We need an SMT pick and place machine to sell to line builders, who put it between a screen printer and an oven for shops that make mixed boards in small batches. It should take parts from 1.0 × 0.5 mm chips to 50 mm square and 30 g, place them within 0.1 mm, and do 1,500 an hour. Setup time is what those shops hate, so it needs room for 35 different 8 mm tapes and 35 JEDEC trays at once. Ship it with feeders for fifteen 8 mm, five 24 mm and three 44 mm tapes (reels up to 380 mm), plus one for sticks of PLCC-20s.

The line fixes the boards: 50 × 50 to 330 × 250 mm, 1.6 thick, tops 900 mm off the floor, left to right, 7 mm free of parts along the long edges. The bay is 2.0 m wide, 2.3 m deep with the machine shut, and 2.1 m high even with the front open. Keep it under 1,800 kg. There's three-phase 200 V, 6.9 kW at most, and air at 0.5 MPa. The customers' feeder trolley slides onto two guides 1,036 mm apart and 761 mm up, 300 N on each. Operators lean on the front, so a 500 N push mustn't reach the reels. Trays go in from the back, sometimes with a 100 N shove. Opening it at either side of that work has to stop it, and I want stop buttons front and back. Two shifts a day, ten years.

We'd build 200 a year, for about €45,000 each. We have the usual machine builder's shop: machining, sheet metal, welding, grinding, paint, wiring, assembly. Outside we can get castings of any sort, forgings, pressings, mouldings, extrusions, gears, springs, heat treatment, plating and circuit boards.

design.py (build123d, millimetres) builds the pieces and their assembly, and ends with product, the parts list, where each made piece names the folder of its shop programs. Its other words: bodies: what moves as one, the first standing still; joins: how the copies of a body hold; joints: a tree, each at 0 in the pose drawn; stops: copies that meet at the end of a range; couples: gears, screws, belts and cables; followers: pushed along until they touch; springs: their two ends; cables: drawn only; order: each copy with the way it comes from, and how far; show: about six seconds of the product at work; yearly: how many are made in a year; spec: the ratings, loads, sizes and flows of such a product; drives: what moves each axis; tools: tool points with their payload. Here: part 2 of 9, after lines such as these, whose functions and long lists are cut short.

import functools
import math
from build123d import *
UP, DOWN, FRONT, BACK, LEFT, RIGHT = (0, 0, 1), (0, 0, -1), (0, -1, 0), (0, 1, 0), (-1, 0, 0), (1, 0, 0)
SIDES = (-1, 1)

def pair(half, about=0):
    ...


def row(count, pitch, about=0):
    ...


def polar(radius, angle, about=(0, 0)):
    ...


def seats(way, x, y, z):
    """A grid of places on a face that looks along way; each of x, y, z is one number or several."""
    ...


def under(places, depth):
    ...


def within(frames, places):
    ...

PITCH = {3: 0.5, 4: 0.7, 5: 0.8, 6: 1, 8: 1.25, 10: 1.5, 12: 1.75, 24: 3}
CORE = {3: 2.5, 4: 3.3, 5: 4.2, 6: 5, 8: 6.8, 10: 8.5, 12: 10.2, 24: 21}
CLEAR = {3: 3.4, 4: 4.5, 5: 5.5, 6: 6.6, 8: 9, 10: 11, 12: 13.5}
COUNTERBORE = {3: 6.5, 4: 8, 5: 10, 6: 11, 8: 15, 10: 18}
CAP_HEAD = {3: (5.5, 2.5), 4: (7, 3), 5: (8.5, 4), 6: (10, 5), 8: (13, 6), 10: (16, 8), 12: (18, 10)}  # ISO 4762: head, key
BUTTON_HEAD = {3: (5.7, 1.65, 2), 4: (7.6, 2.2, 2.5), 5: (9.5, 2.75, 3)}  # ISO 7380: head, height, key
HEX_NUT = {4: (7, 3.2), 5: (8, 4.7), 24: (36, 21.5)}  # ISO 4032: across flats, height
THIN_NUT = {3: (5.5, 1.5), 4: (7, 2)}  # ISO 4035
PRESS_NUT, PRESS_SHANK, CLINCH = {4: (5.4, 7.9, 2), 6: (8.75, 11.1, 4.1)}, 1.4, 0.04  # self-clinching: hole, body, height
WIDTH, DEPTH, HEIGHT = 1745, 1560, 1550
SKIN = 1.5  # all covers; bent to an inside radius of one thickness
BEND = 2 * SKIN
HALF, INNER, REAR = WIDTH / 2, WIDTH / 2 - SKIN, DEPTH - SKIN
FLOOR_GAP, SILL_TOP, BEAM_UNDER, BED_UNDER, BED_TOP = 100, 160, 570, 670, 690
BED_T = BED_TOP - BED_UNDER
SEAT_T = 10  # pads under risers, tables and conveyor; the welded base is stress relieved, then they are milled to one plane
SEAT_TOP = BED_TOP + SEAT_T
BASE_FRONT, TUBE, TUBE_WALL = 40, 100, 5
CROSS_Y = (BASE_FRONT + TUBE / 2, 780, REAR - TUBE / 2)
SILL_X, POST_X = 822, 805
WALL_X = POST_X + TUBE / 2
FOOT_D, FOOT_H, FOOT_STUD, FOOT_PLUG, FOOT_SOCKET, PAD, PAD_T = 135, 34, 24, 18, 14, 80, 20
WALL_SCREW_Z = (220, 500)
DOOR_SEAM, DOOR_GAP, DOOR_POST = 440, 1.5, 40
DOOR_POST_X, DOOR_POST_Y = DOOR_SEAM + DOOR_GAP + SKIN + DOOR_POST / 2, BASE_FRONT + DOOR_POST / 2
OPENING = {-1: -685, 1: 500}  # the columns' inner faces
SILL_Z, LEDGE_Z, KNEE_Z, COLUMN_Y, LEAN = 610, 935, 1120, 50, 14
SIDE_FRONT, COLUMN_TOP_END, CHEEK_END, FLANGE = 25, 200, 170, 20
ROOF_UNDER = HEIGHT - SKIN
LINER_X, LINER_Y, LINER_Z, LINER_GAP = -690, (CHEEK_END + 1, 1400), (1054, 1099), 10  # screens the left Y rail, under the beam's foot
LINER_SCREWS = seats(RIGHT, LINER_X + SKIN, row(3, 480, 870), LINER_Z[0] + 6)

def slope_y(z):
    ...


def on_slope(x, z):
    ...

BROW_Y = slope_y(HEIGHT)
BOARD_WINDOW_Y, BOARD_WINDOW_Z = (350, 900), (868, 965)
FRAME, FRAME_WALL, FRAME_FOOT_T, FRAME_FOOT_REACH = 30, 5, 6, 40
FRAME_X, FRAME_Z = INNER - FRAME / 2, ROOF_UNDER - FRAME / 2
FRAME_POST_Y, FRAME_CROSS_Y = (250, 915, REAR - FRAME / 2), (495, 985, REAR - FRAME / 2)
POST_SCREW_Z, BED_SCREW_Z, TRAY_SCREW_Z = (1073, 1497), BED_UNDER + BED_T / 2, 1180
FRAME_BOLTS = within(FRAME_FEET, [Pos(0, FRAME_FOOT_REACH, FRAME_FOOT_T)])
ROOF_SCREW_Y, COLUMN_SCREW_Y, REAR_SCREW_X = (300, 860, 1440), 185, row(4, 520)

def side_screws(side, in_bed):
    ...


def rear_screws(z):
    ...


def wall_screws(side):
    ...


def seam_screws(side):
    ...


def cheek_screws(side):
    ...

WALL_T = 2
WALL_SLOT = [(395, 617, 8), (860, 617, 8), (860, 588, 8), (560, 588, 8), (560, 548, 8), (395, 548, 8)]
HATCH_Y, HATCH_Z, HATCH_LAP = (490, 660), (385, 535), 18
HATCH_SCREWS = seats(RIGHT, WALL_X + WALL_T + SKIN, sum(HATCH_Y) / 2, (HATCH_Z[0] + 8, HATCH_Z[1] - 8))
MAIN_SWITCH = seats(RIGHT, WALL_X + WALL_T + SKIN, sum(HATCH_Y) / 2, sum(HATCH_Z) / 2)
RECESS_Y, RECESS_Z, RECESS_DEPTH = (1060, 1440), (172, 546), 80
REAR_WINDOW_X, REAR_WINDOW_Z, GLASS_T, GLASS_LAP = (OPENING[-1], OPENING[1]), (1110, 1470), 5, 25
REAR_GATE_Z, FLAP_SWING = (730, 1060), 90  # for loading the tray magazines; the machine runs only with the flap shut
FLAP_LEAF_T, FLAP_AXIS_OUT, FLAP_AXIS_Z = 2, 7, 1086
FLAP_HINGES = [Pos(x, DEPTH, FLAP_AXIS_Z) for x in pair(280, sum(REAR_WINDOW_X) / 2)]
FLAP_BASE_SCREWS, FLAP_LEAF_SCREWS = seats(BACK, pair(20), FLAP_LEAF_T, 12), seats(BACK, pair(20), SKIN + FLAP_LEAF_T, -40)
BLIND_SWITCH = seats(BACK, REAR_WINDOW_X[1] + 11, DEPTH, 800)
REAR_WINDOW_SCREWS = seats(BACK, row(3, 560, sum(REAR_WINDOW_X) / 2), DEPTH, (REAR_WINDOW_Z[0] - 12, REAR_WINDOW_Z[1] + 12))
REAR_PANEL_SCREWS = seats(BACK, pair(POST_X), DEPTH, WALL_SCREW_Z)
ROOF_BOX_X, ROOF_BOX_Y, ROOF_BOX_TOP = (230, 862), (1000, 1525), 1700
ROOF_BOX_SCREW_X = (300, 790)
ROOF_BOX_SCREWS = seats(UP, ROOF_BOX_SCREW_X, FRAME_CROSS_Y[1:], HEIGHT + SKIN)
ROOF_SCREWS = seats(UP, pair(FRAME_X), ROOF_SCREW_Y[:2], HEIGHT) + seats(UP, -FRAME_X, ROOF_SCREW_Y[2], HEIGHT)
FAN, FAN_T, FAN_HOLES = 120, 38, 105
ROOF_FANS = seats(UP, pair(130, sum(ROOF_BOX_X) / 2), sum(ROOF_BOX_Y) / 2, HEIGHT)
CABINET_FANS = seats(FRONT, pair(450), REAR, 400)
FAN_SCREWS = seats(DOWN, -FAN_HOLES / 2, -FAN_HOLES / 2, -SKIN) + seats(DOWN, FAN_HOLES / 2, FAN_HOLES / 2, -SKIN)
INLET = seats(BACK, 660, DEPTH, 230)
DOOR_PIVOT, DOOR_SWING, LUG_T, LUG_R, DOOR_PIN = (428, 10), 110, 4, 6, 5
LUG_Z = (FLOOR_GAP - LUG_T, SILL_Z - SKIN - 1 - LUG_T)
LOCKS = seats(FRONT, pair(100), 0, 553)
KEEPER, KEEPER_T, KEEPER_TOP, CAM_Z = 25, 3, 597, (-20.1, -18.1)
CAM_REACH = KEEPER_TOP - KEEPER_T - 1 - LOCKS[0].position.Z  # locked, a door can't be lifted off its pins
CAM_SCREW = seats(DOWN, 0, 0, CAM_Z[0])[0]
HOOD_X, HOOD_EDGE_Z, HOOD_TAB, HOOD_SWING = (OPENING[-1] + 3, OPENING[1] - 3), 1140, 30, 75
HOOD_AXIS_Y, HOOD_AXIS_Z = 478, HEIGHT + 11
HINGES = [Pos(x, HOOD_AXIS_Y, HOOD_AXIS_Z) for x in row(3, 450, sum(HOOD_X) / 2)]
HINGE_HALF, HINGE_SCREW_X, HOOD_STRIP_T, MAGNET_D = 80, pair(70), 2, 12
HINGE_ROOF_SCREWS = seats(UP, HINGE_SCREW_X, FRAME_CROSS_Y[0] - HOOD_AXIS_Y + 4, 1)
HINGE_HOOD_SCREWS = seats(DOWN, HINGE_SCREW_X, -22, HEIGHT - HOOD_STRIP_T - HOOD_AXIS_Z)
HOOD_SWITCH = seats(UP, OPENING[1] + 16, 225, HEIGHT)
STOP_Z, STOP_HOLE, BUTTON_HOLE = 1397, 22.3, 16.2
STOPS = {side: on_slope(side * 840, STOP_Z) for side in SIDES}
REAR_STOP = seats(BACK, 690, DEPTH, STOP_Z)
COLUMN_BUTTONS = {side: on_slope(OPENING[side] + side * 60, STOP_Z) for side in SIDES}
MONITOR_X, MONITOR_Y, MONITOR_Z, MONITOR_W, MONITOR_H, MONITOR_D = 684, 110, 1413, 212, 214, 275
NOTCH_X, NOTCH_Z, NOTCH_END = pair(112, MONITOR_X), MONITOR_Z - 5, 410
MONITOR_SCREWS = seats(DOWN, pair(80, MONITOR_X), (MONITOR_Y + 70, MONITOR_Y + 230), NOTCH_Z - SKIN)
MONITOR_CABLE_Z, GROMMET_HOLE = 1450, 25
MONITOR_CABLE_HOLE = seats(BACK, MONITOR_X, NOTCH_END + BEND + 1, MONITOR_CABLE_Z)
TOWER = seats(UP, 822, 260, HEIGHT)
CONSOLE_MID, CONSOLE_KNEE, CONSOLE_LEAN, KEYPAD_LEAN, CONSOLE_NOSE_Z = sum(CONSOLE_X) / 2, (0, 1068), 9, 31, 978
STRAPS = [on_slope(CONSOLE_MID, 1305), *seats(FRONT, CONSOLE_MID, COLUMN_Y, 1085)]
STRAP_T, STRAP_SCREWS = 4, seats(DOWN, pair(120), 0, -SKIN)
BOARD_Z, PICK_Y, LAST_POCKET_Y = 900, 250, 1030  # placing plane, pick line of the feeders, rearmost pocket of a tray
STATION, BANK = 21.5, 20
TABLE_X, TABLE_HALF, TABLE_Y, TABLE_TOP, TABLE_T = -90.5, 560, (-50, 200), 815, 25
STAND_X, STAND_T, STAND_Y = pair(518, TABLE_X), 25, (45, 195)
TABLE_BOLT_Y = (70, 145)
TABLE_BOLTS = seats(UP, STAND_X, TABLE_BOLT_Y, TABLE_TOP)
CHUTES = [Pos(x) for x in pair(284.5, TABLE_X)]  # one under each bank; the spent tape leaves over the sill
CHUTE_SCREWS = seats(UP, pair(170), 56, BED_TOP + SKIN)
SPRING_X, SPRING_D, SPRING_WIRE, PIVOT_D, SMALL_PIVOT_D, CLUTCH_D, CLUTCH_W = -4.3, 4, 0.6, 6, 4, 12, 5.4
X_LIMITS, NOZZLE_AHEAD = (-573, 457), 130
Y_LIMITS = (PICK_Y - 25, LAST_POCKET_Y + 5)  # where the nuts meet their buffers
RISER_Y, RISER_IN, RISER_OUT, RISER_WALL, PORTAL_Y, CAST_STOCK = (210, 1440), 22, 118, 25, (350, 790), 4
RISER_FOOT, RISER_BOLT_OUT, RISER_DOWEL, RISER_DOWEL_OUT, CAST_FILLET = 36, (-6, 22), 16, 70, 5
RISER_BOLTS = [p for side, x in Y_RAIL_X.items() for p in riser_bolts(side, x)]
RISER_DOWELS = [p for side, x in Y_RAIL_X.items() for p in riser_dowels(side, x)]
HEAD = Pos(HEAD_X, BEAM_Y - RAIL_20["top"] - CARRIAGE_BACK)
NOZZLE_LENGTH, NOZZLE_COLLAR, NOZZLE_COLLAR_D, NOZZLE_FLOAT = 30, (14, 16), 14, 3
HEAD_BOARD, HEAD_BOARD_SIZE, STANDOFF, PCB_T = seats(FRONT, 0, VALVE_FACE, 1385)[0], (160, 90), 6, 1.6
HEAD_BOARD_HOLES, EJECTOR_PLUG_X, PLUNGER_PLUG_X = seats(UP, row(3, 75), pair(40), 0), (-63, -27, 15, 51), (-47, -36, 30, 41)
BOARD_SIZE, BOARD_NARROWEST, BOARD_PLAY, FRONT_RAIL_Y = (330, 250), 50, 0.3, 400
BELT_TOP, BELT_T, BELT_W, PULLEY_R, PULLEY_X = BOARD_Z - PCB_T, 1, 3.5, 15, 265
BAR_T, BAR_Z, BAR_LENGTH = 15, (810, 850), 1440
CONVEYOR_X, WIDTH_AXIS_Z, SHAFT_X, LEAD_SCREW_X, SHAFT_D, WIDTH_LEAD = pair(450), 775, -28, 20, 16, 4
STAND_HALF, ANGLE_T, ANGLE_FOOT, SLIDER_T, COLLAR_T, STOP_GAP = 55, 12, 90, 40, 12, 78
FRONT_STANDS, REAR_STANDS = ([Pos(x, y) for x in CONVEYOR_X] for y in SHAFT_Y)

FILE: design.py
BAR_STAND_SCREWS, BAR_SLIDER_X = seats(FRONT, pair(18), -ANGLE_T, sum(BAR_Z) / 2), pair(42)
WIDTH_MOTOR = seats(FRONT, LEAD_SCREW_X, ANGLE_T, WIDTH_AXIS_Z)[0]
WIDTH_NUT, WIDTH_NUT_SCREWS = seats(BACK, LEAD_SCREW_X, 0, WIDTH_AXIS_Z)[0], seats(DOWN, pair(12), 0, -5)
TAIL_BEARING, TAIL_SEAT, TAIL_JOURNAL = (5, 16, 5), 15.99, 4.975  # M7; the inner ring is bonded on its journal
BUSH, BUSH_SEAT = (SHAFT_D, 28, 37), 27.98
COLLARS = within(FRONT_STANDS, seats(FRONT, SHAFT_X, STOP_GAP, WIDTH_AXIS_Z)) + within(REAR_STANDS, seats(BACK, SHAFT_X, -STOP_GAP, WIDTH_AXIS_Z))
COLLAR_SCREW = seats(LEFT, -14, 0, COLLAR_T / 2)
WIDTH_SENSOR, WIDTH_SENSOR_REACH = seats(FRONT, SHAFT_X, 0, 800), 27  # each width screw homes on its own sensor, and a screw's head on the slider sets where
WIDTH_FLAG = seats(BACK, SHAFT_X, SLIDER_T, WIDTH_SENSOR[0].position.Z)


def stand_bolts(side):
    return seats(UP, pair(40), side * (ANGLE_FOOT - 12), SEAT_TOP + ANGLE_T)


def shaft_screw(side):
    return seats((0, side, 0), SHAFT_X, side * ANGLE_T, WIDTH_AXIS_Z)


LIFT, LIFT_STROKE, LIFT_TOP, LIFT_TABLE_T, LIFT_TABLE = Pos(0, FRONT_RAIL_Y + BOARD_SIZE[1] / 2, BED_TOP), 25, 78, 12, (150, 120)
LIFT_BOLTS, LIFT_TABLE_SCREWS = seats(UP, pair(66), 0, 10), seats(UP, pair(30), pair(14), LIFT_TOP + LIFT_TABLE_T)
PIN_GRID_X, PIN_GRID_Y, PIN_SPIGOT = row(7, 45), row(7, 37), 5
PIN_HEIGHT = BELT_TOP - LIFT_STROKE - BED_TOP - LIFT_TOP - LIFT_TABLE_T
SUPPORT_PINS = seats(UP, PIN_GRID_X[::2], PIN_GRID_Y[2::3], LIFT_TOP + LIFT_TABLE_T)

PART_CAMERA, CAMERA_TUBE, CAMERA_FOOT_T, CAMERA_TUBE_H, DECK_T = Pos(TABLE_X, 325, BED_TOP), 90, 6, 180, 3
CAMERA_CABLE_HOLE = seats(LEFT, -CAMERA_TUBE / 2, 0, 40)
CAMERA_BOLTS, PART_CAMERA_SCREWS = seats(UP, pair(58), 0, CAMERA_FOOT_T), seats(DOWN, pair(14), 0, 3.2)
LIGHT_DECK, LIGHT_HOLES, LIGHT_SIZE, LIGHT_WINDOW = PART_CAMERA * Pos(0, 0, CAMERA_FOOT_T + CAMERA_TUBE_H + DECK_T), seats(UP, pair(37), pair(37), 0), 86, 44
BOARD_POSTS = within([LIGHT_DECK], LIGHT_HOLES) + within([HEAD * HEAD_BOARD], HEAD_BOARD_HOLES)
# The nozzle changer: the shutter lies over the collars and strips a nozzle from its holder; shifted, its keyholes let them pass
RACK, RACK_HALF, RACK_T, RACK_TOP = Pos(112, 293, BED_TOP), 125, 3, BOARD_Z + 2 + NOZZLE_COLLAR[0] - BED_TOP
RACK_SCREWS, RACK_POCKETS = seats(UP, pair(100), -28, RACK_T), [p for y in (16, 38) for p in seats(UP, row(5, 2 * STATION, -26), y, RACK_TOP)]
SPARE_NOZZLES = within([RACK], under(RACK_POCKETS[4:], NOZZLE_COLLAR[0]))  # four pockets wait for the nozzles on the head
SHUTTER_X, SHUTTER_Y, SHUTTER_T, SHUTTER_GAP, SHUTTER_STROKE = (-122, 86), (4, 50), 1.5, 2.2, 10
SHUTTER_GUIDES = seats(UP, (-90, -4, 39), sum(SHUTTER_Y) / 2, RACK_TOP)
SHUTTER_CYLINDER = seats(RIGHT, SHUTTER_X[1] + 4, sum(SHUTTER_Y) / 2, RACK_TOP + 10)[0]
SHUTTER_CYLINDER_SCREWS = seats(UP, SHUTTER_X[1] + 20, pair(10, sum(SHUTTER_Y) / 2), RACK_TOP + 4)
REJECT_BOX = Pos(74, 74, RACK_TOP)

# ---------------------------------------------------------------- Sizes: tray unit

# Two magazines of ten pallets hang on one lift. It brings a level to the tracks, where a puller draws both pallets under the head: forty tray stations
TRAY_UNIT, MAGAZINE_X = Pos(-75), pair(200)
MAGAZINES = [TRAY_UNIT * Pos(x) for x in MAGAZINE_X]
MATRIX_TRAY, MATRIX_FOOT, MATRIX_X = (135.9, 322.6, 6.35), (132, 311, 1.27), pair(70)  # JEDEC matrix tray, two to a pallet
PALLET_Z, PALLET_T, PALLET_HALF, PALLET_Y, PULL = 916, 2, 144, (1165, 1498), 450
LEVELS, LEVEL_PITCH, LEVEL_DRAWN = 10, 18, 2
LEVEL_Z = [PALLET_Z + (k - LEVEL_DRAWN) * LEVEL_PITCH for k in range(LEVELS)]
TAB_Y, TAB_HALF, TAB_NECK, JAW_PLAY, JAW_T, JAW_HALF = (1143, 1151), 20, 8, 1, 3, 30  # as the lift moves, the pallets' T-shaped tabs pass through the puller's jaws
COMB_IN, COMB_T, GROOVE, COMB_Z = 140.5, 10, (4, 3), (LEVEL_Z[0] - 14, LEVEL_Z[-1] + 16)
COMB_MID, COMB_LENGTH, COMB_SCREW_Y = 1335, 330, pair(145)
COMBS = [Pos(0, COMB_MID) * Rot(0, 0, turn) for turn in (180, 0)]
YOKE_T, YOKE_Y, YOKE_NOTCH, TIE_T, GATE_ROD_D = 8, (COMB_MID - COMB_LENGTH / 2, 1516), 40, 2, 10
YOKE_SCREWS, TIE_SCREWS = (within(COMBS, seats(side, COMB_IN + COMB_T / 2, COMB_SCREW_Y, z)) for side, z in ((UP, COMB_Z[1] + YOKE_T), (DOWN, COMB_Z[0] - TIE_T)))
GATE_ROD = Pos(0, PALLET_Y[1] + GATE_ROD_D / 2, COMB_Z[1] + YOKE_T)
HOIST, HOIST_Y, HOIST_Z, HOIST_TOP, SADDLE_Z, SADDLE_LENGTH = 60, (1350, 1360, 1395), (930, 1230), 1410, COMB_Z[1] + 63, 70  # y: the saddle's face, the actuator's front and back
HOIST_SCREWS, SADDLE_SCREWS = seats(FRONT, pair(15), HOIST_Y[1], (HOIST_Z[0] + 10, HOIST_Z[1] - 15)), seats(FRONT, pair(15), HOIST_Y[0] - YOKE_T, pair(20, SADDLE_Z))
PILLAR_WALL, PILLAR_FOOT_T = 5, 10
PILLAR_BOLTS = seats(UP, pair(22), (1478, 1505), BED_TOP + PILLAR_FOOT_T)
PULLER_Z, PULLER_T, PULLER_Y, RUNNER_Y = PALLET_Z + 0.5 + JAW_T, 4, (1112, 1132), 1260
RODLESS, RODLESS_Y, RODLESS_EAR, BRIDGE_T = 32, (RUNNER_Y - PULL - 65, RUNNER_Y + 65), (16, 5), 3
BRIDGE_Z, BRIDGE_Y = PULLER_Z - 10 - RODLESS, (RODLESS_Y[0] - 23, RODLESS_Y[1] + 23)
PULLER_SCREWS, RODLESS_SCREWS = seats(UP, 0, pair(20, RUNNER_Y), PULLER_Z + PULLER_T), seats(UP, 0, (RODLESS_Y[0] - 10, RODLESS_Y[1] + 10), BRIDGE_Z + RODLESS_EAR[1])
BRIDGE_SCREWS = seats(UP, 0, (BRIDGE_Y[0] - 16, BRIDGE_Y[1] + 16), BED_TOP + BRIDGE_T)
PALLET_TRACK_Y, PALLET_TRACK_T, PALLET_TRACK_HALF = (780, 1140), 2, 151
PALLET_TRACK_SCREWS = seats(UP, pair(80), (PALLET_TRACK_Y[0] - 15, PALLET_TRACK_Y[1] + 15), BED_TOP + PALLET_TRACK_T)
UPRIGHT, UPRIGHT_WALL, UPRIGHT_FOOT_T, UPRIGHT_Y, UPRIGHT_TOP = 20, 3, 6, (1150, 1345), (1095, 1342)  # the front portal passes under the beam, the rear one stands behind it
UPRIGHT_X = [x for middle in MAGAZINE_X for x in pair(163, middle)]
UPRIGHT_FEET = [TRAY_UNIT * Pos(side * UPRIGHT_X[-1], y, BED_TOP) * Rot(0, 0, 90 - 90 * side) for y in UPRIGHT_Y for side in SIDES]
UPRIGHT_BOLT = Pos(30, 0, UPRIGHT_FOOT_T)
FENCE_T, FENCE_HALF, FENCE_SCREW_X = 4, 90, pair(70)
FENCE_UNDER = PALLET_Z + LEVEL_PITCH - 1  # over the drawn trays, but low enough to stop the next pallet
FENCE_SCREWS = seats(FRONT, FENCE_SCREW_X, UPRIGHT_Y[0] - UPRIGHT / 2 - FENCE_T, UPRIGHT_TOP[0] + UPRIGHT / 2)
SHIELD_X, SHIELD_UNDER, SHIELD_T, SHIELD_BACK = (UPRIGHT_X[0] - UPRIGHT / 2, -112), 1130, 3, UPRIGHT_Y[1] - UPRIGHT / 2
SHIELD_SCREWS = seats(FRONT, [MAGAZINE_X[0] + x for x in FENCE_SCREW_X], SHIELD_BACK - SHIELD_T, UPRIGHT_TOP[1] + UPRIGHT / 2) + seats(FRONT, UPRIGHT_X[0], SHIELD_BACK - SHIELD_T, SHIELD_UNDER + 20)
TRAY_AMPLIFIER = seats(BACK, -250, SHIELD_BACK, 1235)


# ---------------------------------------------------------------- Sizes: electrics and air

CHASSIS_X, CHASSIS_Y, CHASSIS_T, CHASSIS_SCREW_X = pair(735), (81, 1545), 3, pair(620)
CHASSIS_TOP = SILL_TOP + CHASSIS_T
CHASSIS_SCREWS = seats(UP, CHASSIS_SCREW_X, CROSS_Y, CHASSIS_TOP)
PANEL_X, PANEL_Y, PANEL_TOP, PANEL_T = (-730, 300), 420, 542, 4
PANEL_SCREWS = seats(UP, row(3, 450, sum(PANEL_X) / 2), PANEL_Y + 28, CHASSIS_TOP + PANEL_T)
# Units on the panel: (width, height, depth), their middles in x, and in z
PANEL_UNITS = {
    "Large amplifier": ((70, 150, 170), row(3, 80, -605), 450),
    "Small amplifier": ((40, 150, 130), row(8, 46, -300), 450),
    "Conveyor driver": ((80, 150, 130), [-55], 450),
    "Safety relay": ((23, 100, 110), [-40], 260),
    "Contactor": ((55, 85, 90), [25, 90], 260),
    "Small contactor": ((45, 70, 80), [25, 80], 450),
    "Amplifier fuses": ((162, 80, 70), [205], 450),
    "Line filter": ((70, 130, 70), [170], 260),
    "Breaker": ((54, 90, 80), [250], 260),
    "Supply 24 V": ((90, 125, 120), [-130], 260),
    "Supply 5 V": ((60, 125, 120), [-220], 260),
    "Terminal strip": ((220, 50, 45), [-420], 260),
    "Fuse block": ((180, 80, 70), [-630], 260),
}
EAR_T = 3
CARD_RACK, CARD_RACK_SIZE = Pos(520, 600, CHASSIS_TOP), (380, 280, 266)
TRANSFORMER, TRANSFORMER_SIZE = Pos(-450, 620, CHASSIS_TOP), (240, 180, 230)
AIR_UNIT, AIR_UNIT_SCREWS = seats(RIGHT, WALL_X - RECESS_DEPTH + WALL_T, 1350, 300), seats(UP, pair(54), 45, 3)
AIR_HOLE = (1240, 302)
AIR_WAY = seats(RIGHT, WALL_X - RECESS_DEPTH + WALL_T, *AIR_HOLE)
CABLE_HOLES, CABLE_HOLE_D = [(-610, 1425), (610, 1425), (590, 190), (-725, 178), (-230, 330), (0, 860)], 50
# Earth studs, one for each lead: on the rear right post, the doors, the hatch, the rear panel, the right column, and two more on the post
EARTH_STUDS = (seats(LEFT, POST_X - TUBE / 2, CROSS_Y[2], 300) + seats(BACK, pair(370), SKIN, 400) + seats(LEFT, WALL_X + WALL_T, sum(HATCH_Y) / 2 + 42, sum(HATCH_Z) / 2)
               + seats(FRONT, 590, REAR, 300) + seats(BACK, 640, SKIN, 800) + seats(LEFT, POST_X - TUBE / 2, pair(26, CROSS_Y[2]), 300))
EYE_HOLE, EYE_B, EYE_T, EYE_L, EYE_TUBE, EYE_INNER, EYE_BARREL = 5.3, 9.5, 1.7, 23, 5.5, 3.8, 8  # ring terminal: hole, palm, length, crimp tube
ROOF_CABLE_HOLE = seats(UP, sum(ROOF_BOX_X) / 2, ROOF_BOX_Y[1] - 60, HEIGHT)
BED_TAPS = [(10, TABLE_BOLTS), (5, within(MAGAZINES, PALLET_TRACK_SCREWS) + within([TRAY_UNIT], BRIDGE_SCREWS)), (8, within([TRAY_UNIT], PILLAR_BOLTS) + within(UPRIGHT_FEET, [UPRIGHT_BOLT])),
            (8, FRAME_BOLTS + within(FRONT_STANDS, stand_bolts(-1)) + within(REAR_STANDS, stand_bolts(1))),
            (6, within([LIFT], LIFT_BOLTS) + within([PART_CAMERA], CAMERA_BOLTS)), (5, cheek_screws(-1) + cheek_screws(1) + within(CHUTES, CHUTE_SCREWS) + within([RACK], RACK_SCREWS))]


def on_panel(name):
    return seats(FRONT, PANEL_UNITS[name][1], PANEL_Y, PANEL_UNITS[name][2])


def ear_screws(name):
    return seats(UP, 0, pair(PANEL_UNITS[name][0][1] / 2 + 7), EAR_T)


def floor_screws(size):
    return seats(UP, pair(size[0] / 2 + 10), pair(size[1] / 2 - 20), EAR_T)


UNIT_SCREWS = [p for name in PANEL_UNITS for p in within(on_panel(name), ear_screws(name))]
FLOOR_UNIT_SCREWS = within([CARD_RACK], floor_screws(CARD_RACK_SIZE)) + within([TRANSFORMER], floor_screws(TRANSFORMER_SIZE))
FLOOR_NUTS = [seats(DOWN, p.position.X, p.position.Y, SILL_TOP)[0] for p in PANEL_SCREWS + FLOOR_UNIT_SCREWS]


# ---------------------------------------------------------------- Features

LOW, HIGH = (Align.CENTER, Align.CENTER, Align.MIN), (Align.CENTER, Align.CENTER, Align.MAX)
CUT = Mode.SUBTRACT


def block(x, y, z, mode=Mode.ADD):
    """A box between three pairs of coordinates."""
    with Locations((min(x), min(y), min(z))):
        Box(abs(x[1] - x[0]), abs(y[1] - y[0]), abs(z[1] - z[0]), align=Align.MIN, mode=mode)


def boss(places, d, height):
    with Locations(*places):
        Cylinder(d / 2, height, align=LOW)


def drill(places, d, depth):
    with Locations(*places):
        Cylinder(d / 2, depth, align=HIGH, mode=CUT)


def tap(places, size, depth):
    """A blind tapped hole, drilled three pitches deeper than its thread."""
    drill(places, size, depth)
    drill(places, CORE[size], depth + 3 * PITCH[size])


def ream(places, d, depth):
    """A blind reamed hole; its drill goes a little deeper and leaves its point."""
    pilot = round(d - 0.2, 1)
    drill(places, d, depth)
    drill(places, pilot, depth + 0.5)
    with Locations(*under(places, depth + 0.5)):
        Cone(0.5, pilot / 2, 0.3 * (pilot - 1), align=HIGH, mode=CUT)


def spring_seat(places, depth):
    """The spring's end stands in the drill's cone, at this depth."""
    r, point = SPRING_D / 2 + 0.5, 0.6
    drill(places, 2 * r, depth - 0.5 * point)
    with Locations(*under(places, depth - 0.5 * point)):
        Cone(0.5, r, point * (r - 0.5), align=HIGH, mode=CUT)


def counterbore(places, size, grip, sink):
    """For screws whose heads bear at these places, sunk below the face."""
    drill(places, CLEAR[size], grip)
    drill(under(places, -sink), COUNTERBORE[size], sink)


def lead_in(places, d, size=0.5):
    with Locations(*places):
        Cone(d / 2, d / 2 + size, size, align=HIGH, mode=CUT)


def outline(points):
    """A sketch through corners (u, v), or (u, v, radius) for a rounded one."""
    corners = []
    for k, (u, v, *radius) in enumerate(points):
        here = Vector(u, v)
        if not radius:
            corners.append([here])
            continue
        back, on = ((Vector(*points[n % len(points)][:2]) - here).normalized() for n in (k - 1, k + 1))
        half = math.acos(back.dot(on)) / 2
        leg, rise = radius[0] / math.tan(half), radius[0] / math.sin(half) - radius[0]
        corners.append([here + back * leg, here + (back + on).normalized() * rise, here + on * leg])
    with BuildSketch() as sketch:
        with BuildLine():
            for corner, following in zip(corners, corners[1:] + corners[:1]):
                if len(corner) == 3:
                    ThreePointArc(*corner)
                if (following[0] - corner[-1]).length > 1e-6:
                    Line(corner[-1], following[0])
        make_face()
    return sketch.sketch


def rounded(u, v, radius):
    return outline([(u[0], v[0], radius), (u[1], v[0], radius), (u[1], v[1], radius), (u[0], v[1], radius)])


def prism(sketch, axis, span, mode=Mode.ADD, taper=0):
    """Extrudes a sketch along x (drawn in y, z), y (drawn in x, z) or z (drawn in x, y), from span[0] to span[1]."""
    plane, way = {"x": (Plane.YZ.offset(span[0]), RIGHT), "y": (Plane.XZ.offset(-span[0]), BACK), "z": (Plane.XY.offset(span[0]), UP)}[axis]
    extrude(plane * sketch, abs(span[1] - span[0]), Vector(way) * math.copysign(1, span[1] - span[0]), taper=taper, mode=mode)


def fold(points, t, axis, span, outer=1, radius=None):
    """Sheet of thickness t, bent along points that lie on the outside of the corner points[outer]."""
    radius, path = radius or t, [Vector(*p) for p in points]
    ways = [(b - a).normalized() for a, b in zip(path, path[1:])]
    turns = [math.copysign(1, a.cross(b).Z) for a, b in zip(ways, ways[1:])]
    normals = [Vector(-w.Y, w.X) * turns[outer - 1] for w in ways]
    near, far = [points[0]], [tuple(path[0] + normals[0] * t)[:2]]
    for corner, turn, a, b in zip(path[1:], turns, normals, normals[1:]):
        outside, behind = turn == turns[outer - 1], corner + (a + b) * (t / (1 + a.dot(b)))
        near.append((corner.X, corner.Y, radius + t * outside))
        far.append((behind.X, behind.Y, radius + t * (not outside)))
    prism(outline([*near, points[-1], tuple(path[-1] + normals[-1] * t)[:2], *far[::-1]]), axis, span)


def turned(points, mode=Mode.ADD):
    """Revolves a half section of (radius, z) about z."""
    revolve(Plane.XZ * outline(points), Axis.Z, mode=mode)


def box_tube(axis, u, v, wall, span):
    prism(rounded(u, v, 1.5 * wall), axis, span)
    prism(rounded((u[0] + wall, u[1] - wall), (v[0] + wall, v[1] - wall), 0.5 * wall), axis, span, CUT)


def hexagon(flats, span, mode=Mode.ADD):
    prism(outline([polar(flats / math.sqrt(3), a) for a in range(0, 360, 60)]), "z", span, mode)


def slots(places, length, width, depth):
    with Locations(*places):
        add(extrude(rounded(pair(length / 2), pair(width / 2), width / 2), depth, DOWN, mode=Mode.PRIVATE), mode=CUT)


# ---------------------------------------------------------------- Pieces: standard parts

@functools.cache
def make_fastener(name):
    standard, size = name.split()
    d, length = (int(n) for n in (size.lstrip("M") + "x0").split("x")[:2])
    tip = 0.12 * d
    shank = [(0, -length), (d / 2 - tip, -length), (d / 2, tip - length), (d / 2, 0)]
    with BuildPart() as part:
        if standard == "ISO4762":
            head, key = CAP_HEAD[d]
            turned([*shank, (head / 2, 0), (head / 2, 0.9 * d), (head / 2 - 0.1 * d, d), (0, d)])
            hexagon(key, (0.45 * d, d), CUT)
        elif standard == "ISO7380":
            head, height, key = BUTTON_HEAD[d]
            turned([*shank, (head / 2, 0), (head / 2, 0.15 * height), (0.39 * head, 0.62 * height), (0.22 * head, height), (0, height)])
            hexagon(key, (0.4 * height, height), CUT)
        elif standard == "ISO4026":
            turned([*shank, (0, 0)])
            hexagon(d / 2, (-0.4 * d, 0), CUT)
        elif standard in ("ISO4032", "ISO4035"):
            flats, height = (HEX_NUT if standard == "ISO4032" else THIN_NUT)[d]
            hexagon(flats, (0, height))
            Hole(d / 2)
        else:  # ISO 2338 dowel pin, m6: tight in a reamed hole of its size
            turned([(0, 0), (0.4 * d, 0), (d / 2, 0.1 * d), (d / 2, length - 0.1 * d), (0.4 * d, length), (0, length)])
    return part.part


def make_press_nut(thread):
    """Its body stands on the sheet's far face, at z = 0."""
    hole, body, height = PRESS_NUT[thread]
    with BuildPart() as nut:
        turned([(thread / 2, -PRESS_SHANK), (hole / 2 + CLINCH, -PRESS_SHANK), (hole / 2 + CLINCH, -0.1), (hole / 2, 0), (body / 2, 0), (body / 2, height), (thread / 2, height)])
    return nut.part


def make_ring(bore, outside, width):
    with BuildPart() as ring:
        turned([(bore / 2, 0), (outside / 2, 0), (outside / 2, width), (bore / 2, width)])
    return ring.part


def make_inner_ring(bore, outside, width):
    return make_ring(bore, bore + 0.32 * (outside - bore), width)


def make_outer_ring(bore, outside, width):
    return make_ring(bore + 0.32 * (outside - bore) + 0.4, outside, width)


# ---------------------------------------------------------------- Pieces: base

def make_side_sill():
    with BuildPart() as sill:
        box_tube("y", pair(TUBE / 2), (0, SILL_TOP - FLOOR_GAP), TUBE_WALL, (SIDE_FRONT, REAR))
        drill(seats(DOWN, 0, CROSS_Y, 0), FOOT_STUD + 1, TUBE_WALL)
    return sill.part


def make_cross_sill():
    with BuildPart() as sill:
        box_tube("x", pair(TUBE / 2), (0, SILL_TOP - FLOOR_GAP), TUBE_WALL, pair(SILL_X - TUBE / 2))
        drill(seats(DOWN, 0, 0, 0), FOOT_STUD + 1, TUBE_WALL)
        drill(seats(UP, CHASSIS_SCREW_X, 0, SILL_TOP - FLOOR_GAP), 5, TUBE_WALL)
    return sill.part


def make_post():
    with BuildPart() as post:
        box_tube("z", pair(TUBE / 2), pair(TUBE / 2), TUBE_WALL, (0, BEAM_UNDER - SILL_TOP))
        heights = [z - SILL_TOP for z in WALL_SCREW_Z]
        drill(seats(RIGHT, TUBE / 2, 0, heights) + seats(LEFT, -TUBE / 2, 0, heights) + seats(BACK, 0, TUBE / 2, heights), 5, TUBE_WALL)
    return post.part


def make_side_beam():
    with BuildPart() as beam:
        box_tube("y", pair(TUBE / 2), (0, TUBE), TUBE_WALL, (BASE_FRONT, REAR))
    return beam.part


def make_cross_beam():
    with BuildPart() as beam:
        box_tube("x", pair(TUBE / 2), (0, TUBE), TUBE_WALL, pair(POST_X - TUBE / 2))
    return beam.part


def make_door_post():
    with BuildPart() as post:
        box_tube("z", pair(DOOR_POST / 2), pair(DOOR_POST / 2), TUBE_WALL, (0, BEAM_UNDER - SILL_TOP))
        drill(seats(LEFT, -DOOR_POST / 2, 0, [z - SILL_TOP for z in WALL_SCREW_Z]), 5, TUBE_WALL)
    return post.part


def make_bed():
    with BuildPart() as bed:
        block(pair(INNER), (BASE_FRONT, REAR), (BED_UNDER, BED_TOP))
        for size, places in BED_TAPS:
            drill([Pos(p.position.X, p.position.Y, BED_TOP) for p in places], size, BED_T)
        drill([Pos(p.position.X, p.position.Y, BED_TOP) for p in RISER_DOWELS], RISER_DOWEL, BED_T)
        drill(RISER_BOLTS, CLEAR[12], BED_T)
        drill([Pos(x, y, BED_TOP) for x, y in CABLE_HOLES], CABLE_HOLE_D, BED_T)
        tap(under(side_screws(-1, True) + side_screws(1, True) + rear_screws(BED_SCREW_Z), SKIN), 5, 11)
    return bed.part


def make_riser_pad():
    with BuildPart() as pad:
        prism(rounded((2 - RISER_IN, RISER_OUT - 18), pair(60), 8), "z", (BED_TOP, SEAT_TOP))
        drill(seats(UP, RISER_BOLT_OUT, 0, SEAT_TOP), CLEAR[12], SEAT_T)
        drill(seats(UP, RISER_DOWEL_OUT, 0, SEAT_TOP), RISER_DOWEL, SEAT_T)
    return pad.part


def make_table_pad():
    with BuildPart() as pad:
        block(pair(STAND_T / 2), STAND_Y, (BED_TOP, SEAT_TOP))
        drill(seats(UP, 0, TABLE_BOLT_Y, SEAT_TOP), CLEAR[10], SEAT_T)
    return pad.part


def make_conveyor_pad():
    with BuildPart() as pad:
        prism(rounded(pair(STAND_HALF), (0, ANGLE_FOOT), 4), "z", (BED_TOP, SEAT_TOP))
        drill(under(stand_bolts(1), ANGLE_T), CLEAR[8], SEAT_T)
    return pad.part


def make_foot_pad():
    with BuildPart() as pad:
        prism(rounded(pair(PAD / 2), pair(PAD / 2), 8), "z", (0, PAD_T))
        Hole(FOOT_STUD / 2)
    return pad.part


def foot_casting():
    with BuildPart() as casting:
        turned([(0, 0), (FOOT_D / 2, 0), (FOOT_D / 2 - 0.5, 13, 4), (24, FOOT_H - 4), (20, FOOT_H), (0, FOOT_H)])
    return casting.part


def make_foot():
    with BuildPart() as foot:
        add(foot_casting())
        drill([Pos(0, 0, FOOT_H)], FOOT_PLUG, FOOT_SOCKET)
        lead_in([Pos(0, 0, FOOT_H)], FOOT_PLUG)
    return foot.part


def make_foot_stud():
    """Its plain end is pressed into the foot; a spanner takes the two flats."""
    with BuildPart() as stud:
        r, plug = FOOT_STUD / 2, FOOT_PLUG / 2 + 0.02
        turned([(0, 0), (plug - 1, 0), (plug, 1), (plug, FOOT_SOCKET + 1), (r, FOOT_SOCKET + 1), (r, 103), (r - 2, 105), (0, 105)])
        for side in SIDES:
            block(pair(r), (side * 9.5, side * r), (FOOT_SOCKET + 1, FOOT_SOCKET + 13), CUT)
    return stud.part


# ---------------------------------------------------------------- Pieces: upper frame and covers

def make_frame_post():
    with BuildPart() as post:
        box_tube("z", pair(FRAME / 2), pair(FRAME / 2), FRAME_WALL, (FRAME_FOOT_T, ROOF_UNDER - FRAME - BED_TOP))
        drill(seats(RIGHT, FRAME / 2, 0, [z - BED_TOP for z in POST_SCREW_Z]) + seats(LEFT, -FRAME / 2, 0, TRAY_SCREW_Z - BED_TOP), 5, FRAME_WALL)
    return post.part


def make_frame_foot():
    with BuildPart() as foot:
        prism(rounded(pair(FRAME / 2), (-FRAME / 2, FRAME_FOOT_REACH + FRAME / 2), 3), "z", (0, FRAME_FOOT_T))
        drill([Pos(0, FRAME_FOOT_REACH, FRAME_FOOT_T)], CLEAR[8], FRAME_FOOT_T)
    return foot.part


def make_frame_rail():
    with BuildPart() as rail:
        box_tube("y", pair(FRAME / 2), pair(FRAME / 2), FRAME_WALL, (CHEEK_END, REAR))
        drill(seats(RIGHT, FRAME / 2, FRAME_POST_Y[1:], 0), 5, FRAME)
        drill(seats(UP, 0, (COLUMN_SCREW_Y, *ROOF_SCREW_Y), FRAME / 2), 5, FRAME_WALL)
    return rail.part


def make_frame_tie():
    """One drilling serves the hood's hinges, the roof box and the rear cover."""
    with BuildPart() as tie:
        box_tube("x", pair(FRAME / 2), pair(FRAME / 2), FRAME_WALL, pair(FRAME_X - FRAME / 2))
        hinge_screws = [Pos(p.position.X, p.position.Y - FRAME_CROSS_Y[0], FRAME / 2) for p in within(HINGES, HINGE_ROOF_SCREWS)]
        drill(hinge_screws + seats(UP, ROOF_BOX_SCREW_X, 0, FRAME / 2) + seats(BACK, REAR_SCREW_X, FRAME / 2, 0), 5, FRAME_WALL)
    return tie.part


def make_front_panel(side):
    edge, seam, opening, inward = side * HALF, side * (DOOR_SEAM + DOOR_GAP), OPENING[side], -side * BEND
    with BuildPart() as panel:
        prism(outline([(edge + inward, FLOOR_GAP), (seam - inward, FLOOR_GAP), (seam - inward, SILL_Z - BEND), (opening, SILL_Z - BEND), (opening, LEDGE_Z - BEND), (edge + inward, LEDGE_Z - BEND)]), "y", (0, SKIN))
        fold([(edge - side * FLANGE, 0), (edge, 0), (edge, SIDE_FRONT - 1)], SKIN, "z", (FLOOR_GAP, LEDGE_Z - BEND))
        fold([(seam + side * FLANGE, 0), (seam, 0), (seam, FLANGE)], SKIN, "z", (FLOOR_GAP, SILL_Z - BEND))
        block((seam, seam + side * SKIN), (FLANGE, DOOR_POST_Y + 12), (SILL_TOP + 5, BEAM_UNDER - 5))
        fold([(0, SILL_Z - FLANGE), (0, SILL_Z), (BASE_FRONT - 2, SILL_Z)], SKIN, "x", (seam - inward, opening + inward))
        fold([(0, LEDGE_Z - FLANGE), (0, LEDGE_Z), (COLUMN_Y + SKIN, LEDGE_Z)], SKIN, "x", (opening, edge + inward))
        drill(seam_screws(side), CLEAR[5], SKIN)
    return panel.part


def make_column_face(side):
    with BuildPart() as face:
        fold([(COLUMN_Y, LEDGE_Z), (COLUMN_Y, KNEE_Z), (BROW_Y, HEIGHT), (COLUMN_TOP_END, HEIGHT)], SKIN, "x", (OPENING[side], side * INNER))
        drill([STOPS[side]], STOP_HOLE, SKIN)
        drill([COLUMN_BUTTONS[side]], BUTTON_HOLE, SKIN)
        drill(seats(UP, side * FRAME_X, COLUMN_SCREW_Y, HEIGHT), CLEAR[5], SKIN)
        if side > 0:
            block((NOTCH_X[0] - SKIN, NOTCH_X[1] + SKIN), (COLUMN_Y, COLUMN_TOP_END), (NOTCH_Z + 20, HEIGHT), CUT)
            with Locations(on_slope(MONITOR_X, NOTCH_Z - 2)):
                Box(NOTCH_X[1] - NOTCH_X[0] + 2 * SKIN, 40, 10, align=(Align.CENTER, Align.MIN, Align.CENTER), mode=CUT)
            prism(rounded(pair(110, CONSOLE_MID), (LEDGE_Z + 40, 1060), 10), "y", (COLUMN_Y, COLUMN_Y + SKIN), CUT)  # the console's cable way
            drill(within(STRAPS, STRAP_SCREWS), CLEAR[4], SKIN)
    return face.part

def make_cheek(side):
    x, inset = OPENING[side], SKIN + 0.2
    with BuildPart() as cheek:
        prism(outline([(SKIN, SILL_Z), (BASE_FRONT - 2, SILL_Z), (BASE_FRONT - 2, BED_TOP + 6), (BASE_FRONT + 5, BED_TOP + 6), (BASE_FRONT + 5, BED_TOP + BEND), (CHEEK_END, BED_TOP + BEND),
                       (CHEEK_END, ROOF_UNDER), (BROW_Y + inset, ROOF_UNDER, 4), (COLUMN_Y + inset, KNEE_Z), (COLUMN_Y + inset, LEDGE_Z - SKIN), (SKIN, LEDGE_Z - SKIN, 3)]), "x", (x, x + side * SKIN))
        fold([(x, BED_TOP + FLANGE), (x, BED_TOP), (x + side * 30, BED_TOP)], SKIN, "y", (BASE_FRONT + 5, BASE_FRONT + TUBE))
        drill(cheek_screws(side), CLEAR[5], SKIN)
        if side > 0:  # the head passes here
            prism(outline([(CHEEK_END, 990), (CHEEK_END, 1530), (CHEEK_END - 20, 1460), (CHEEK_END - 20, 1010)]), "x", (x, x + SKIN), CUT)
        else:
            block((x - SKIN, x), (BASE_FRONT + TUBE + BEND, CHEEK_END), (BED_TOP, LINER_Z[0]), CUT)
    return cheek.part


def make_liner():
    (front, back), (low, high), step = LINER_Y, LINER_Z, Y_LIMITS[0] + NOZZLE_AHEAD - 24
    with BuildPart() as liner:
        prism(outline([(front, low), (back, low, 4), (back, high, 4), (step, high, 4), (step, HOOD_EDGE_Z + 40, 8), (front, HOOD_EDGE_Z + 40)]), "x", (LINER_X, LINER_X + SKIN))
        drill(LINER_SCREWS, CLEAR[5], SKIN)
    return liner.part


def make_monitor_tray():
    with BuildPart() as tray:
        left, right, floor = NOTCH_X[0] - SKIN, NOTCH_X[1] + SKIN, NOTCH_Z - SKIN
        fold([(left, NOTCH_Z + 20), (left, floor), (right, floor), (right, NOTCH_Z + 20)], SKIN, "y", (slope_y(NOTCH_Z + 20), NOTCH_END))
        for x in (left, right - SKIN):
            prism(outline([(slope_y(NOTCH_Z + 20), NOTCH_Z + 20), (NOTCH_END, NOTCH_Z + 20), (NOTCH_END, ROOF_UNDER), (slope_y(ROOF_UNDER), ROOF_UNDER)]), "x", (x, x + SKIN))
        fold([(NOTCH_END, floor), (MONITOR_CABLE_HOLE[0].position.Y, floor), (MONITOR_CABLE_HOLE[0].position.Y, ROOF_UNDER - 1)], SKIN, "x", (left + BEND + 1, right - BEND - 1))
        drill(MONITOR_SCREWS, CLEAR[4], SKIN)
        drill(MONITOR_CABLE_HOLE, GROMMET_HOLE, SKIN)
    return tray.part


def make_door(side):
    near, far = side * DOOR_GAP, side * (DOOR_SEAM - DOOR_GAP)
    lock = LOCKS[side > 0]
    with BuildPart() as door:
        fold([(FLANGE, FLOOR_GAP), (0, FLOOR_GAP), (0, SILL_Z), (FLANGE, SILL_Z)], SKIN, "x", (near + side * BEND, far - side * BEND))
        fold([(near, BASE_FRONT - KEEPER), (near, 0), (near + side * FLANGE, 0)], SKIN, "z", (FLOOR_GAP + BEND, SILL_Z - BEND))
        fold([(far, FLANGE), (far, 0), (far - side * FLANGE, 0)], SKIN, "z", (FLOOR_GAP + BEND, LUG_Z[1] - 2))
        drill(seats(UP, side * DOOR_PIVOT[0], DOOR_PIVOT[1], (FLOOR_GAP + SKIN, SILL_Z)), DOOR_PIN + 0.3, SKIN)
        add(lock * extrude(lock_section(0.1), SKIN, DOWN, mode=Mode.PRIVATE), mode=CUT)
    return door.part


def lock_section(play):
    with BuildSketch() as section:
        Circle(9.5 + play)
        Rectangle(16 + 2 * play, 20, mode=Mode.INTERSECT)
    return section.sketch


def make_door_lug(reach):
    """Slants toward the door's middle, to clear the door's heel."""
    with BuildPart() as lug:
        prism(outline([(3, -LUG_R, 3), (LUG_R + 1, 0, 3), (-10, BASE_FRONT - DOOR_PIVOT[1] - 1), (-10, reach), (-40, reach), (-40, BASE_FRONT - DOOR_PIVOT[1] - 6), (-LUG_R + 1, -LUG_R, 3)]), "z", pair(LUG_T / 2))
        Hole(DOOR_PIN / 2)
    return lug.part


def make_door_keeper():
    with BuildPart() as keeper:
        prism(outline([(0, 0), (KEEPER, 0), (KEEPER, KEEPER_T), (KEEPER_T, KEEPER_T), (KEEPER_T, KEEPER), (0, KEEPER)]), "x", pair(140))
    return keeper.part


def make_lock_barrel():
    with BuildPart() as barrel:
        extrude(lock_section(0), 18, DOWN)
        turned([(0, 0), (11.5, 0), (11.5, 1.2), (10, 2.5), (0, 2.5)])
        Hole(6.55)
    return barrel.part


def make_lock_plug():
    with BuildPart() as plug:
        boss([Pos(0, 0, CAM_Z[1])], 13, 2.5 - CAM_Z[1])
        block(pair(3.5), pair(3.5), CAM_Z)
        block(pair(0.8), pair(3.8), (-6, 2.5), CUT)
        drill([CAM_SCREW], 5, 11)
    return plug.part


def make_lock_cam():
    with BuildPart() as cam:
        prism(rounded(pair(8), (-8, CAM_REACH), 7), "z", CAM_Z)
        block(pair(3.55), pair(3.55), CAM_Z, CUT)
    return cam.part


def make_panel_nut(thread, flats, height=4):
    with BuildPart() as nut:
        hexagon(flats, (-height, 0))
        Hole(thread / 2)
    return nut.part


def make_side_cover(side):
    x = side * HALF
    with BuildPart() as cover:
        prism(outline([(SIDE_FRONT, BED_UNDER + SKIN), (DEPTH, BED_UNDER + SKIN), (DEPTH, HEIGHT), (BROW_Y, HEIGHT), (COLUMN_Y, KNEE_Z), (COLUMN_Y, LEDGE_Z), (SIDE_FRONT, LEDGE_Z)]), "x", (x, x - side * SKIN))
        fold([(x, BED_TOP), (x, BED_UNDER - BEND), (side * (WALL_X + WALL_T + 0.5), BED_UNDER - BEND)], SKIN, "y", (SIDE_FRONT, DEPTH))
        prism(rounded(BOARD_WINDOW_Y, BOARD_WINDOW_Z, 3), "x", (x, x - side * SKIN), CUT)
        drill(side_screws(side, True) + side_screws(side, False), CLEAR[5], SKIN)
    return cover.part


def make_side_wall(side):
    span = (side * WALL_X, side * (WALL_X + WALL_T))
    with BuildPart() as wall:
        block(span, (SIDE_FRONT, REAR), (SILL_TOP, BED_UNDER))
        drill(wall_screws(side), CLEAR[5], WALL_T)
        prism(outline(WALL_SLOT), "x", span, CUT)
        if side > 0:
            prism(rounded((HATCH_Y[0] + HATCH_LAP, HATCH_Y[1] - HATCH_LAP), (HATCH_Z[0] + HATCH_LAP, HATCH_Z[1] - HATCH_LAP), 5), "x", span, CUT)
            prism(rounded(RECESS_Y, RECESS_Z, 3), "x", span, CUT)
            drill(under(HATCH_SCREWS, SKIN), PRESS_NUT[4][0], WALL_T)
        else:  # air inlets
            slots(seats(LEFT, span[1], pair(90, 1150), row(10, 18, 350)), 140, 6, WALL_T)
    return wall.part


def make_hatch():
    with BuildPart() as hatch:
        prism(rounded(HATCH_Y, HATCH_Z, 4), "x", (WALL_X + WALL_T, WALL_X + WALL_T + SKIN))
        drill(HATCH_SCREWS, CLEAR[4], SKIN)
        drill(MAIN_SWITCH, STOP_HOLE, SKIN)
    return hatch.part


def make_air_recess():
    back = WALL_X - RECESS_DEPTH
    with BuildPart() as recess:
        fold([(WALL_X, RECESS_Y[0] - WALL_T), (back, RECESS_Y[0] - WALL_T), (back, RECESS_Y[1] + WALL_T), (WALL_X, RECESS_Y[1] + WALL_T)], WALL_T, "z", (RECESS_Z[0] + 2, RECESS_Z[1] - 2))
        fold([(WALL_X, RECESS_Z[0] - WALL_T), (back, RECESS_Z[0] - WALL_T), (back, RECESS_Z[1] + WALL_T), (WALL_X, RECESS_Z[1] + WALL_T)], WALL_T, "y", (RECESS_Y[0] + 2, RECESS_Y[1] - 2))
        drill(under(within(AIR_UNIT, AIR_UNIT_SCREWS), 3), PRESS_NUT[4][0], WALL_T)
        drill(AIR_WAY, GROMMET_HOLE, WALL_T)
    return recess.part


def make_roof():
    edge = HOOD_AXIS_Y + 2
    with BuildPart() as roof:
        prism(outline([(-INNER, COLUMN_TOP_END + 0.5), (OPENING[-1] - BEND, COLUMN_TOP_END + 0.5), (OPENING[-1] - BEND, edge), (OPENING[1] + BEND, edge), (OPENING[1] + BEND, COLUMN_TOP_END + 0.5), (NOTCH_X[0], COLUMN_TOP_END + 0.5),
                       (NOTCH_X[0], NOTCH_END), (NOTCH_X[1], NOTCH_END), (NOTCH_X[1], COLUMN_TOP_END + 0.5), (INNER, COLUMN_TOP_END + 0.5), (INNER, REAR), (-INNER, REAR)]), "z", (ROOF_UNDER, HEIGHT))
        for side in SIDES:
            x = OPENING[side]
            fold([(x + side * FLANGE, HEIGHT), (x, HEIGHT), (x, HEIGHT - FLANGE)], SKIN, "y", (COLUMN_TOP_END + 0.5, edge - 5))
        drill(ROOF_SCREWS + under(ROOF_BOX_SCREWS, SKIN) + under(within(HINGES, HINGE_ROOF_SCREWS), 12), CLEAR[5], SKIN)
        drill(within(ROOF_FANS, FAN_SCREWS), CLEAR[4], SKIN)
        drill(ROOF_FANS, FAN - 6, SKIN)
        drill(TOWER, BUTTON_HOLE, SKIN)
        drill(ROOF_CABLE_HOLE, GROMMET_HOLE, SKIN)
        drill(HOOD_SWITCH, 12.2, SKIN)
    return roof.part


def make_roof_box():
    (left, right), (front, back), foot = ROOF_BOX_X, ROOF_BOX_Y, HEIGHT + SKIN
    with BuildPart() as box:
        fold([(front - 27, foot), (front, foot), (front, ROOF_BOX_TOP), (back, ROOF_BOX_TOP), (back, foot), (REAR - 3, foot)], SKIN, "x", (left + BEND, right - BEND), outer=2)
        fold([(left, HEIGHT), (left, ROOF_BOX_TOP), (right, ROOF_BOX_TOP), (right, HEIGHT)], SKIN, "y", (front + BEND, back - BEND))
        for x in (left, right - SKIN):
            block((x, x + SKIN), ROOF_BOX_Y, (HEIGHT, ROOF_BOX_TOP - 2 * BEND))
        drill(ROOF_BOX_SCREWS, CLEAR[5], SKIN)
        slots(seats(BACK, row(4, 140, (left + right) / 2), back, row(5, 18, 1625)), 110, 6, SKIN)  # air outlets
    return box.part


def make_rear_cover():
    with BuildPart() as cover:
        block(pair(INNER), (REAR, DEPTH), (BED_UNDER, HEIGHT))
        for opening in (REAR_WINDOW_Z, REAR_GATE_Z):
            prism(rounded(REAR_WINDOW_X, opening, 10), "y", (REAR, DEPTH), CUT)
        drill(under(within(FLAP_HINGES, FLAP_BASE_SCREWS), FLAP_LEAF_T), CLEAR[4], SKIN)
        drill(rear_screws((BED_SCREW_Z, FRAME_Z)), CLEAR[5], SKIN)
        drill(REAR_WINDOW_SCREWS, CLEAR[4], SKIN)
        drill(REAR_STOP, STOP_HOLE, SKIN)
        drill(BLIND_SWITCH, 12.2, SKIN)
    return cover.part


def make_rear_window():
    with BuildPart() as window:
        prism(rounded((REAR_WINDOW_X[0] - GLASS_LAP, REAR_WINDOW_X[1] + GLASS_LAP), (REAR_GATE_Z[1], REAR_WINDOW_Z[1] + GLASS_LAP), 10), "y", (REAR - GLASS_T, REAR))
        drill(under(REAR_WINDOW_SCREWS + under(within(FLAP_HINGES, FLAP_BASE_SCREWS), FLAP_LEAF_T), SKIN), CLEAR[5], GLASS_T)
    return window.part


def make_rear_blind():
    """A flap, hinged at its top, with a lip for the fingers."""
    low, high = REAR_GATE_Z[0] - FLANGE, REAR_GATE_Z[1] + FLANGE
    with BuildPart() as blind:
        fold([(DEPTH, high), (DEPTH, low), (DEPTH + 16, low)], SKIN, "x", (REAR_WINDOW_X[0] - FLANGE, REAR_WINDOW_X[1] + FLANGE))
        drill(under(within(FLAP_HINGES, FLAP_LEAF_SCREWS), FLAP_LEAF_T), CLEAR[4], SKIN)
        drill(under(BLIND_SWITCH, -SKIN), MAGNET_D + 0.2, SKIN)
    return blind.part


def make_flap_hinge_base():
    with BuildPart() as base:
        block(pair(30), (0, FLAP_LEAF_T), (5, 20))
        for side in SIDES:
            prism(outline([(0, 6), (0, -5, 2), (FLAP_AXIS_OUT + 5, -5, 4.9), (FLAP_AXIS_OUT + 5, 6, 4.9)]), "x", (side * 15, side * 30))
        boss(seats(RIGHT, -15, FLAP_AXIS_OUT, 0), 6, 30)
        drill(FLAP_BASE_SCREWS, CLEAR[4], FLAP_LEAF_T)
    return base.part


def make_flap_hinge_leaf():
    with BuildPart() as leaf:
        block(pair(30), (SKIN, SKIN + FLAP_LEAF_T), (-48, -9))
        prism(outline([(SKIN, -12), (SKIN + FLAP_LEAF_T, -12), (FLAP_AXIS_OUT, -4), (FLAP_AXIS_OUT - 4.5, 0), (SKIN, -6)]), "x", pair(14.9))
        boss(seats(RIGHT, -14.9, FLAP_AXIS_OUT, 0), 10, 29.8)
        drill(seats(RIGHT, 15, FLAP_AXIS_OUT, 0), 6, 30)
        drill(FLAP_LEAF_SCREWS, CLEAR[4], FLAP_LEAF_T)
    return leaf.part


def make_rear_panel():
    with BuildPart() as panel:
        block(pair(WALL_X + WALL_T), (REAR, DEPTH), (FLOOR_GAP, BED_UNDER - 2 * BEND))
        drill(REAR_PANEL_SCREWS, CLEAR[5], SKIN)
        drill(within(CABINET_FANS, FAN_SCREWS), CLEAR[4], SKIN)
        slots(within(CABINET_FANS, seats(UP, 0, row(9, 10), 0)), 88, 6, SKIN)
        drill(INLET, 32.3, SKIN)
    return panel.part


def make_hood():
    top = HEIGHT + GLASS_T
    with BuildPart() as hood:
        fold([(slope_y(HOOD_EDGE_Z), HOOD_EDGE_Z), (slope_y(top), top), (HOOD_AXIS_Y, top)], GLASS_T, "x", HOOD_X, radius=10)
        block((HOOD_X[1], HOOD_X[1] + HOOD_TAB), (BROW_Y + 16, 250), (HEIGHT, top))  # rests on the column and holds the magnet over the hood switch
        drill(under(within(HINGES, HINGE_HOOD_SCREWS), HOOD_STRIP_T), CLEAR[5], GLASS_T)
        drill(under(HOOD_SWITCH, -GLASS_T), MAGNET_D + 0.2, GLASS_T)
    return hood.part


def make_hood_strip():
    """Spreads the hinges' moment along the acrylic"""
    with BuildPart() as strip:
        prism(rounded((HINGES[0].position.X - HINGE_HALF, HINGES[-1].position.X + HINGE_HALF), (HOOD_AXIS_Y - 40, HOOD_AXIS_Y - 8), 4), "z", (HEIGHT - HOOD_STRIP_T, HEIGHT))
        drill(within(HINGES, HINGE_HOOD_SCREWS), CLEAR[4], HOOD_STRIP_T)
    return strip.part


def make_hinge_base():
    with BuildPart() as base:
        knuckle = HINGE_HALF / 2
        block(pair(HINGE_HALF), (15, 30), (HEIGHT - HOOD_AXIS_Z, 1))
        for x in (-HINGE_HALF, knuckle):
            block((x, x + knuckle), (0, 15), (-3, 1))
            boss(seats(RIGHT, x, 0, 0), 11, knuckle)
        boss(seats(RIGHT, -knuckle, 0, 0), 6, 2 * knuckle)
        drill(HINGE_ROOF_SCREWS, CLEAR[5], 12)
    return base.part


def make_hinge_leaf():
    with BuildPart() as leaf:
        knuckle = HINGE_HALF / 2 - 0.1
        block(pair(HINGE_HALF), (-30, -9), (-6, 0))
        block(pair(knuckle), (-9, 0), (-6, 0))
        boss(seats(RIGHT, -knuckle, 0, 0), 11, 2 * knuckle)
        roof = HEIGHT - HOOD_AXIS_Z
        prism(Rot(0, 0, HOOD_SWING) * outline([(-2, -3), (6.5, roof), (9.5, roof), (4.5, 1)]), "x", pair(knuckle - 5))  # lands on the roof when the hood is open
        drill(seats(RIGHT, knuckle, 0, 0), 6.05, 2 * knuckle)
        drill(under(HINGE_HOOD_SCREWS, HOOD_STRIP_T + GLASS_T), 4, 6)
    return leaf.part
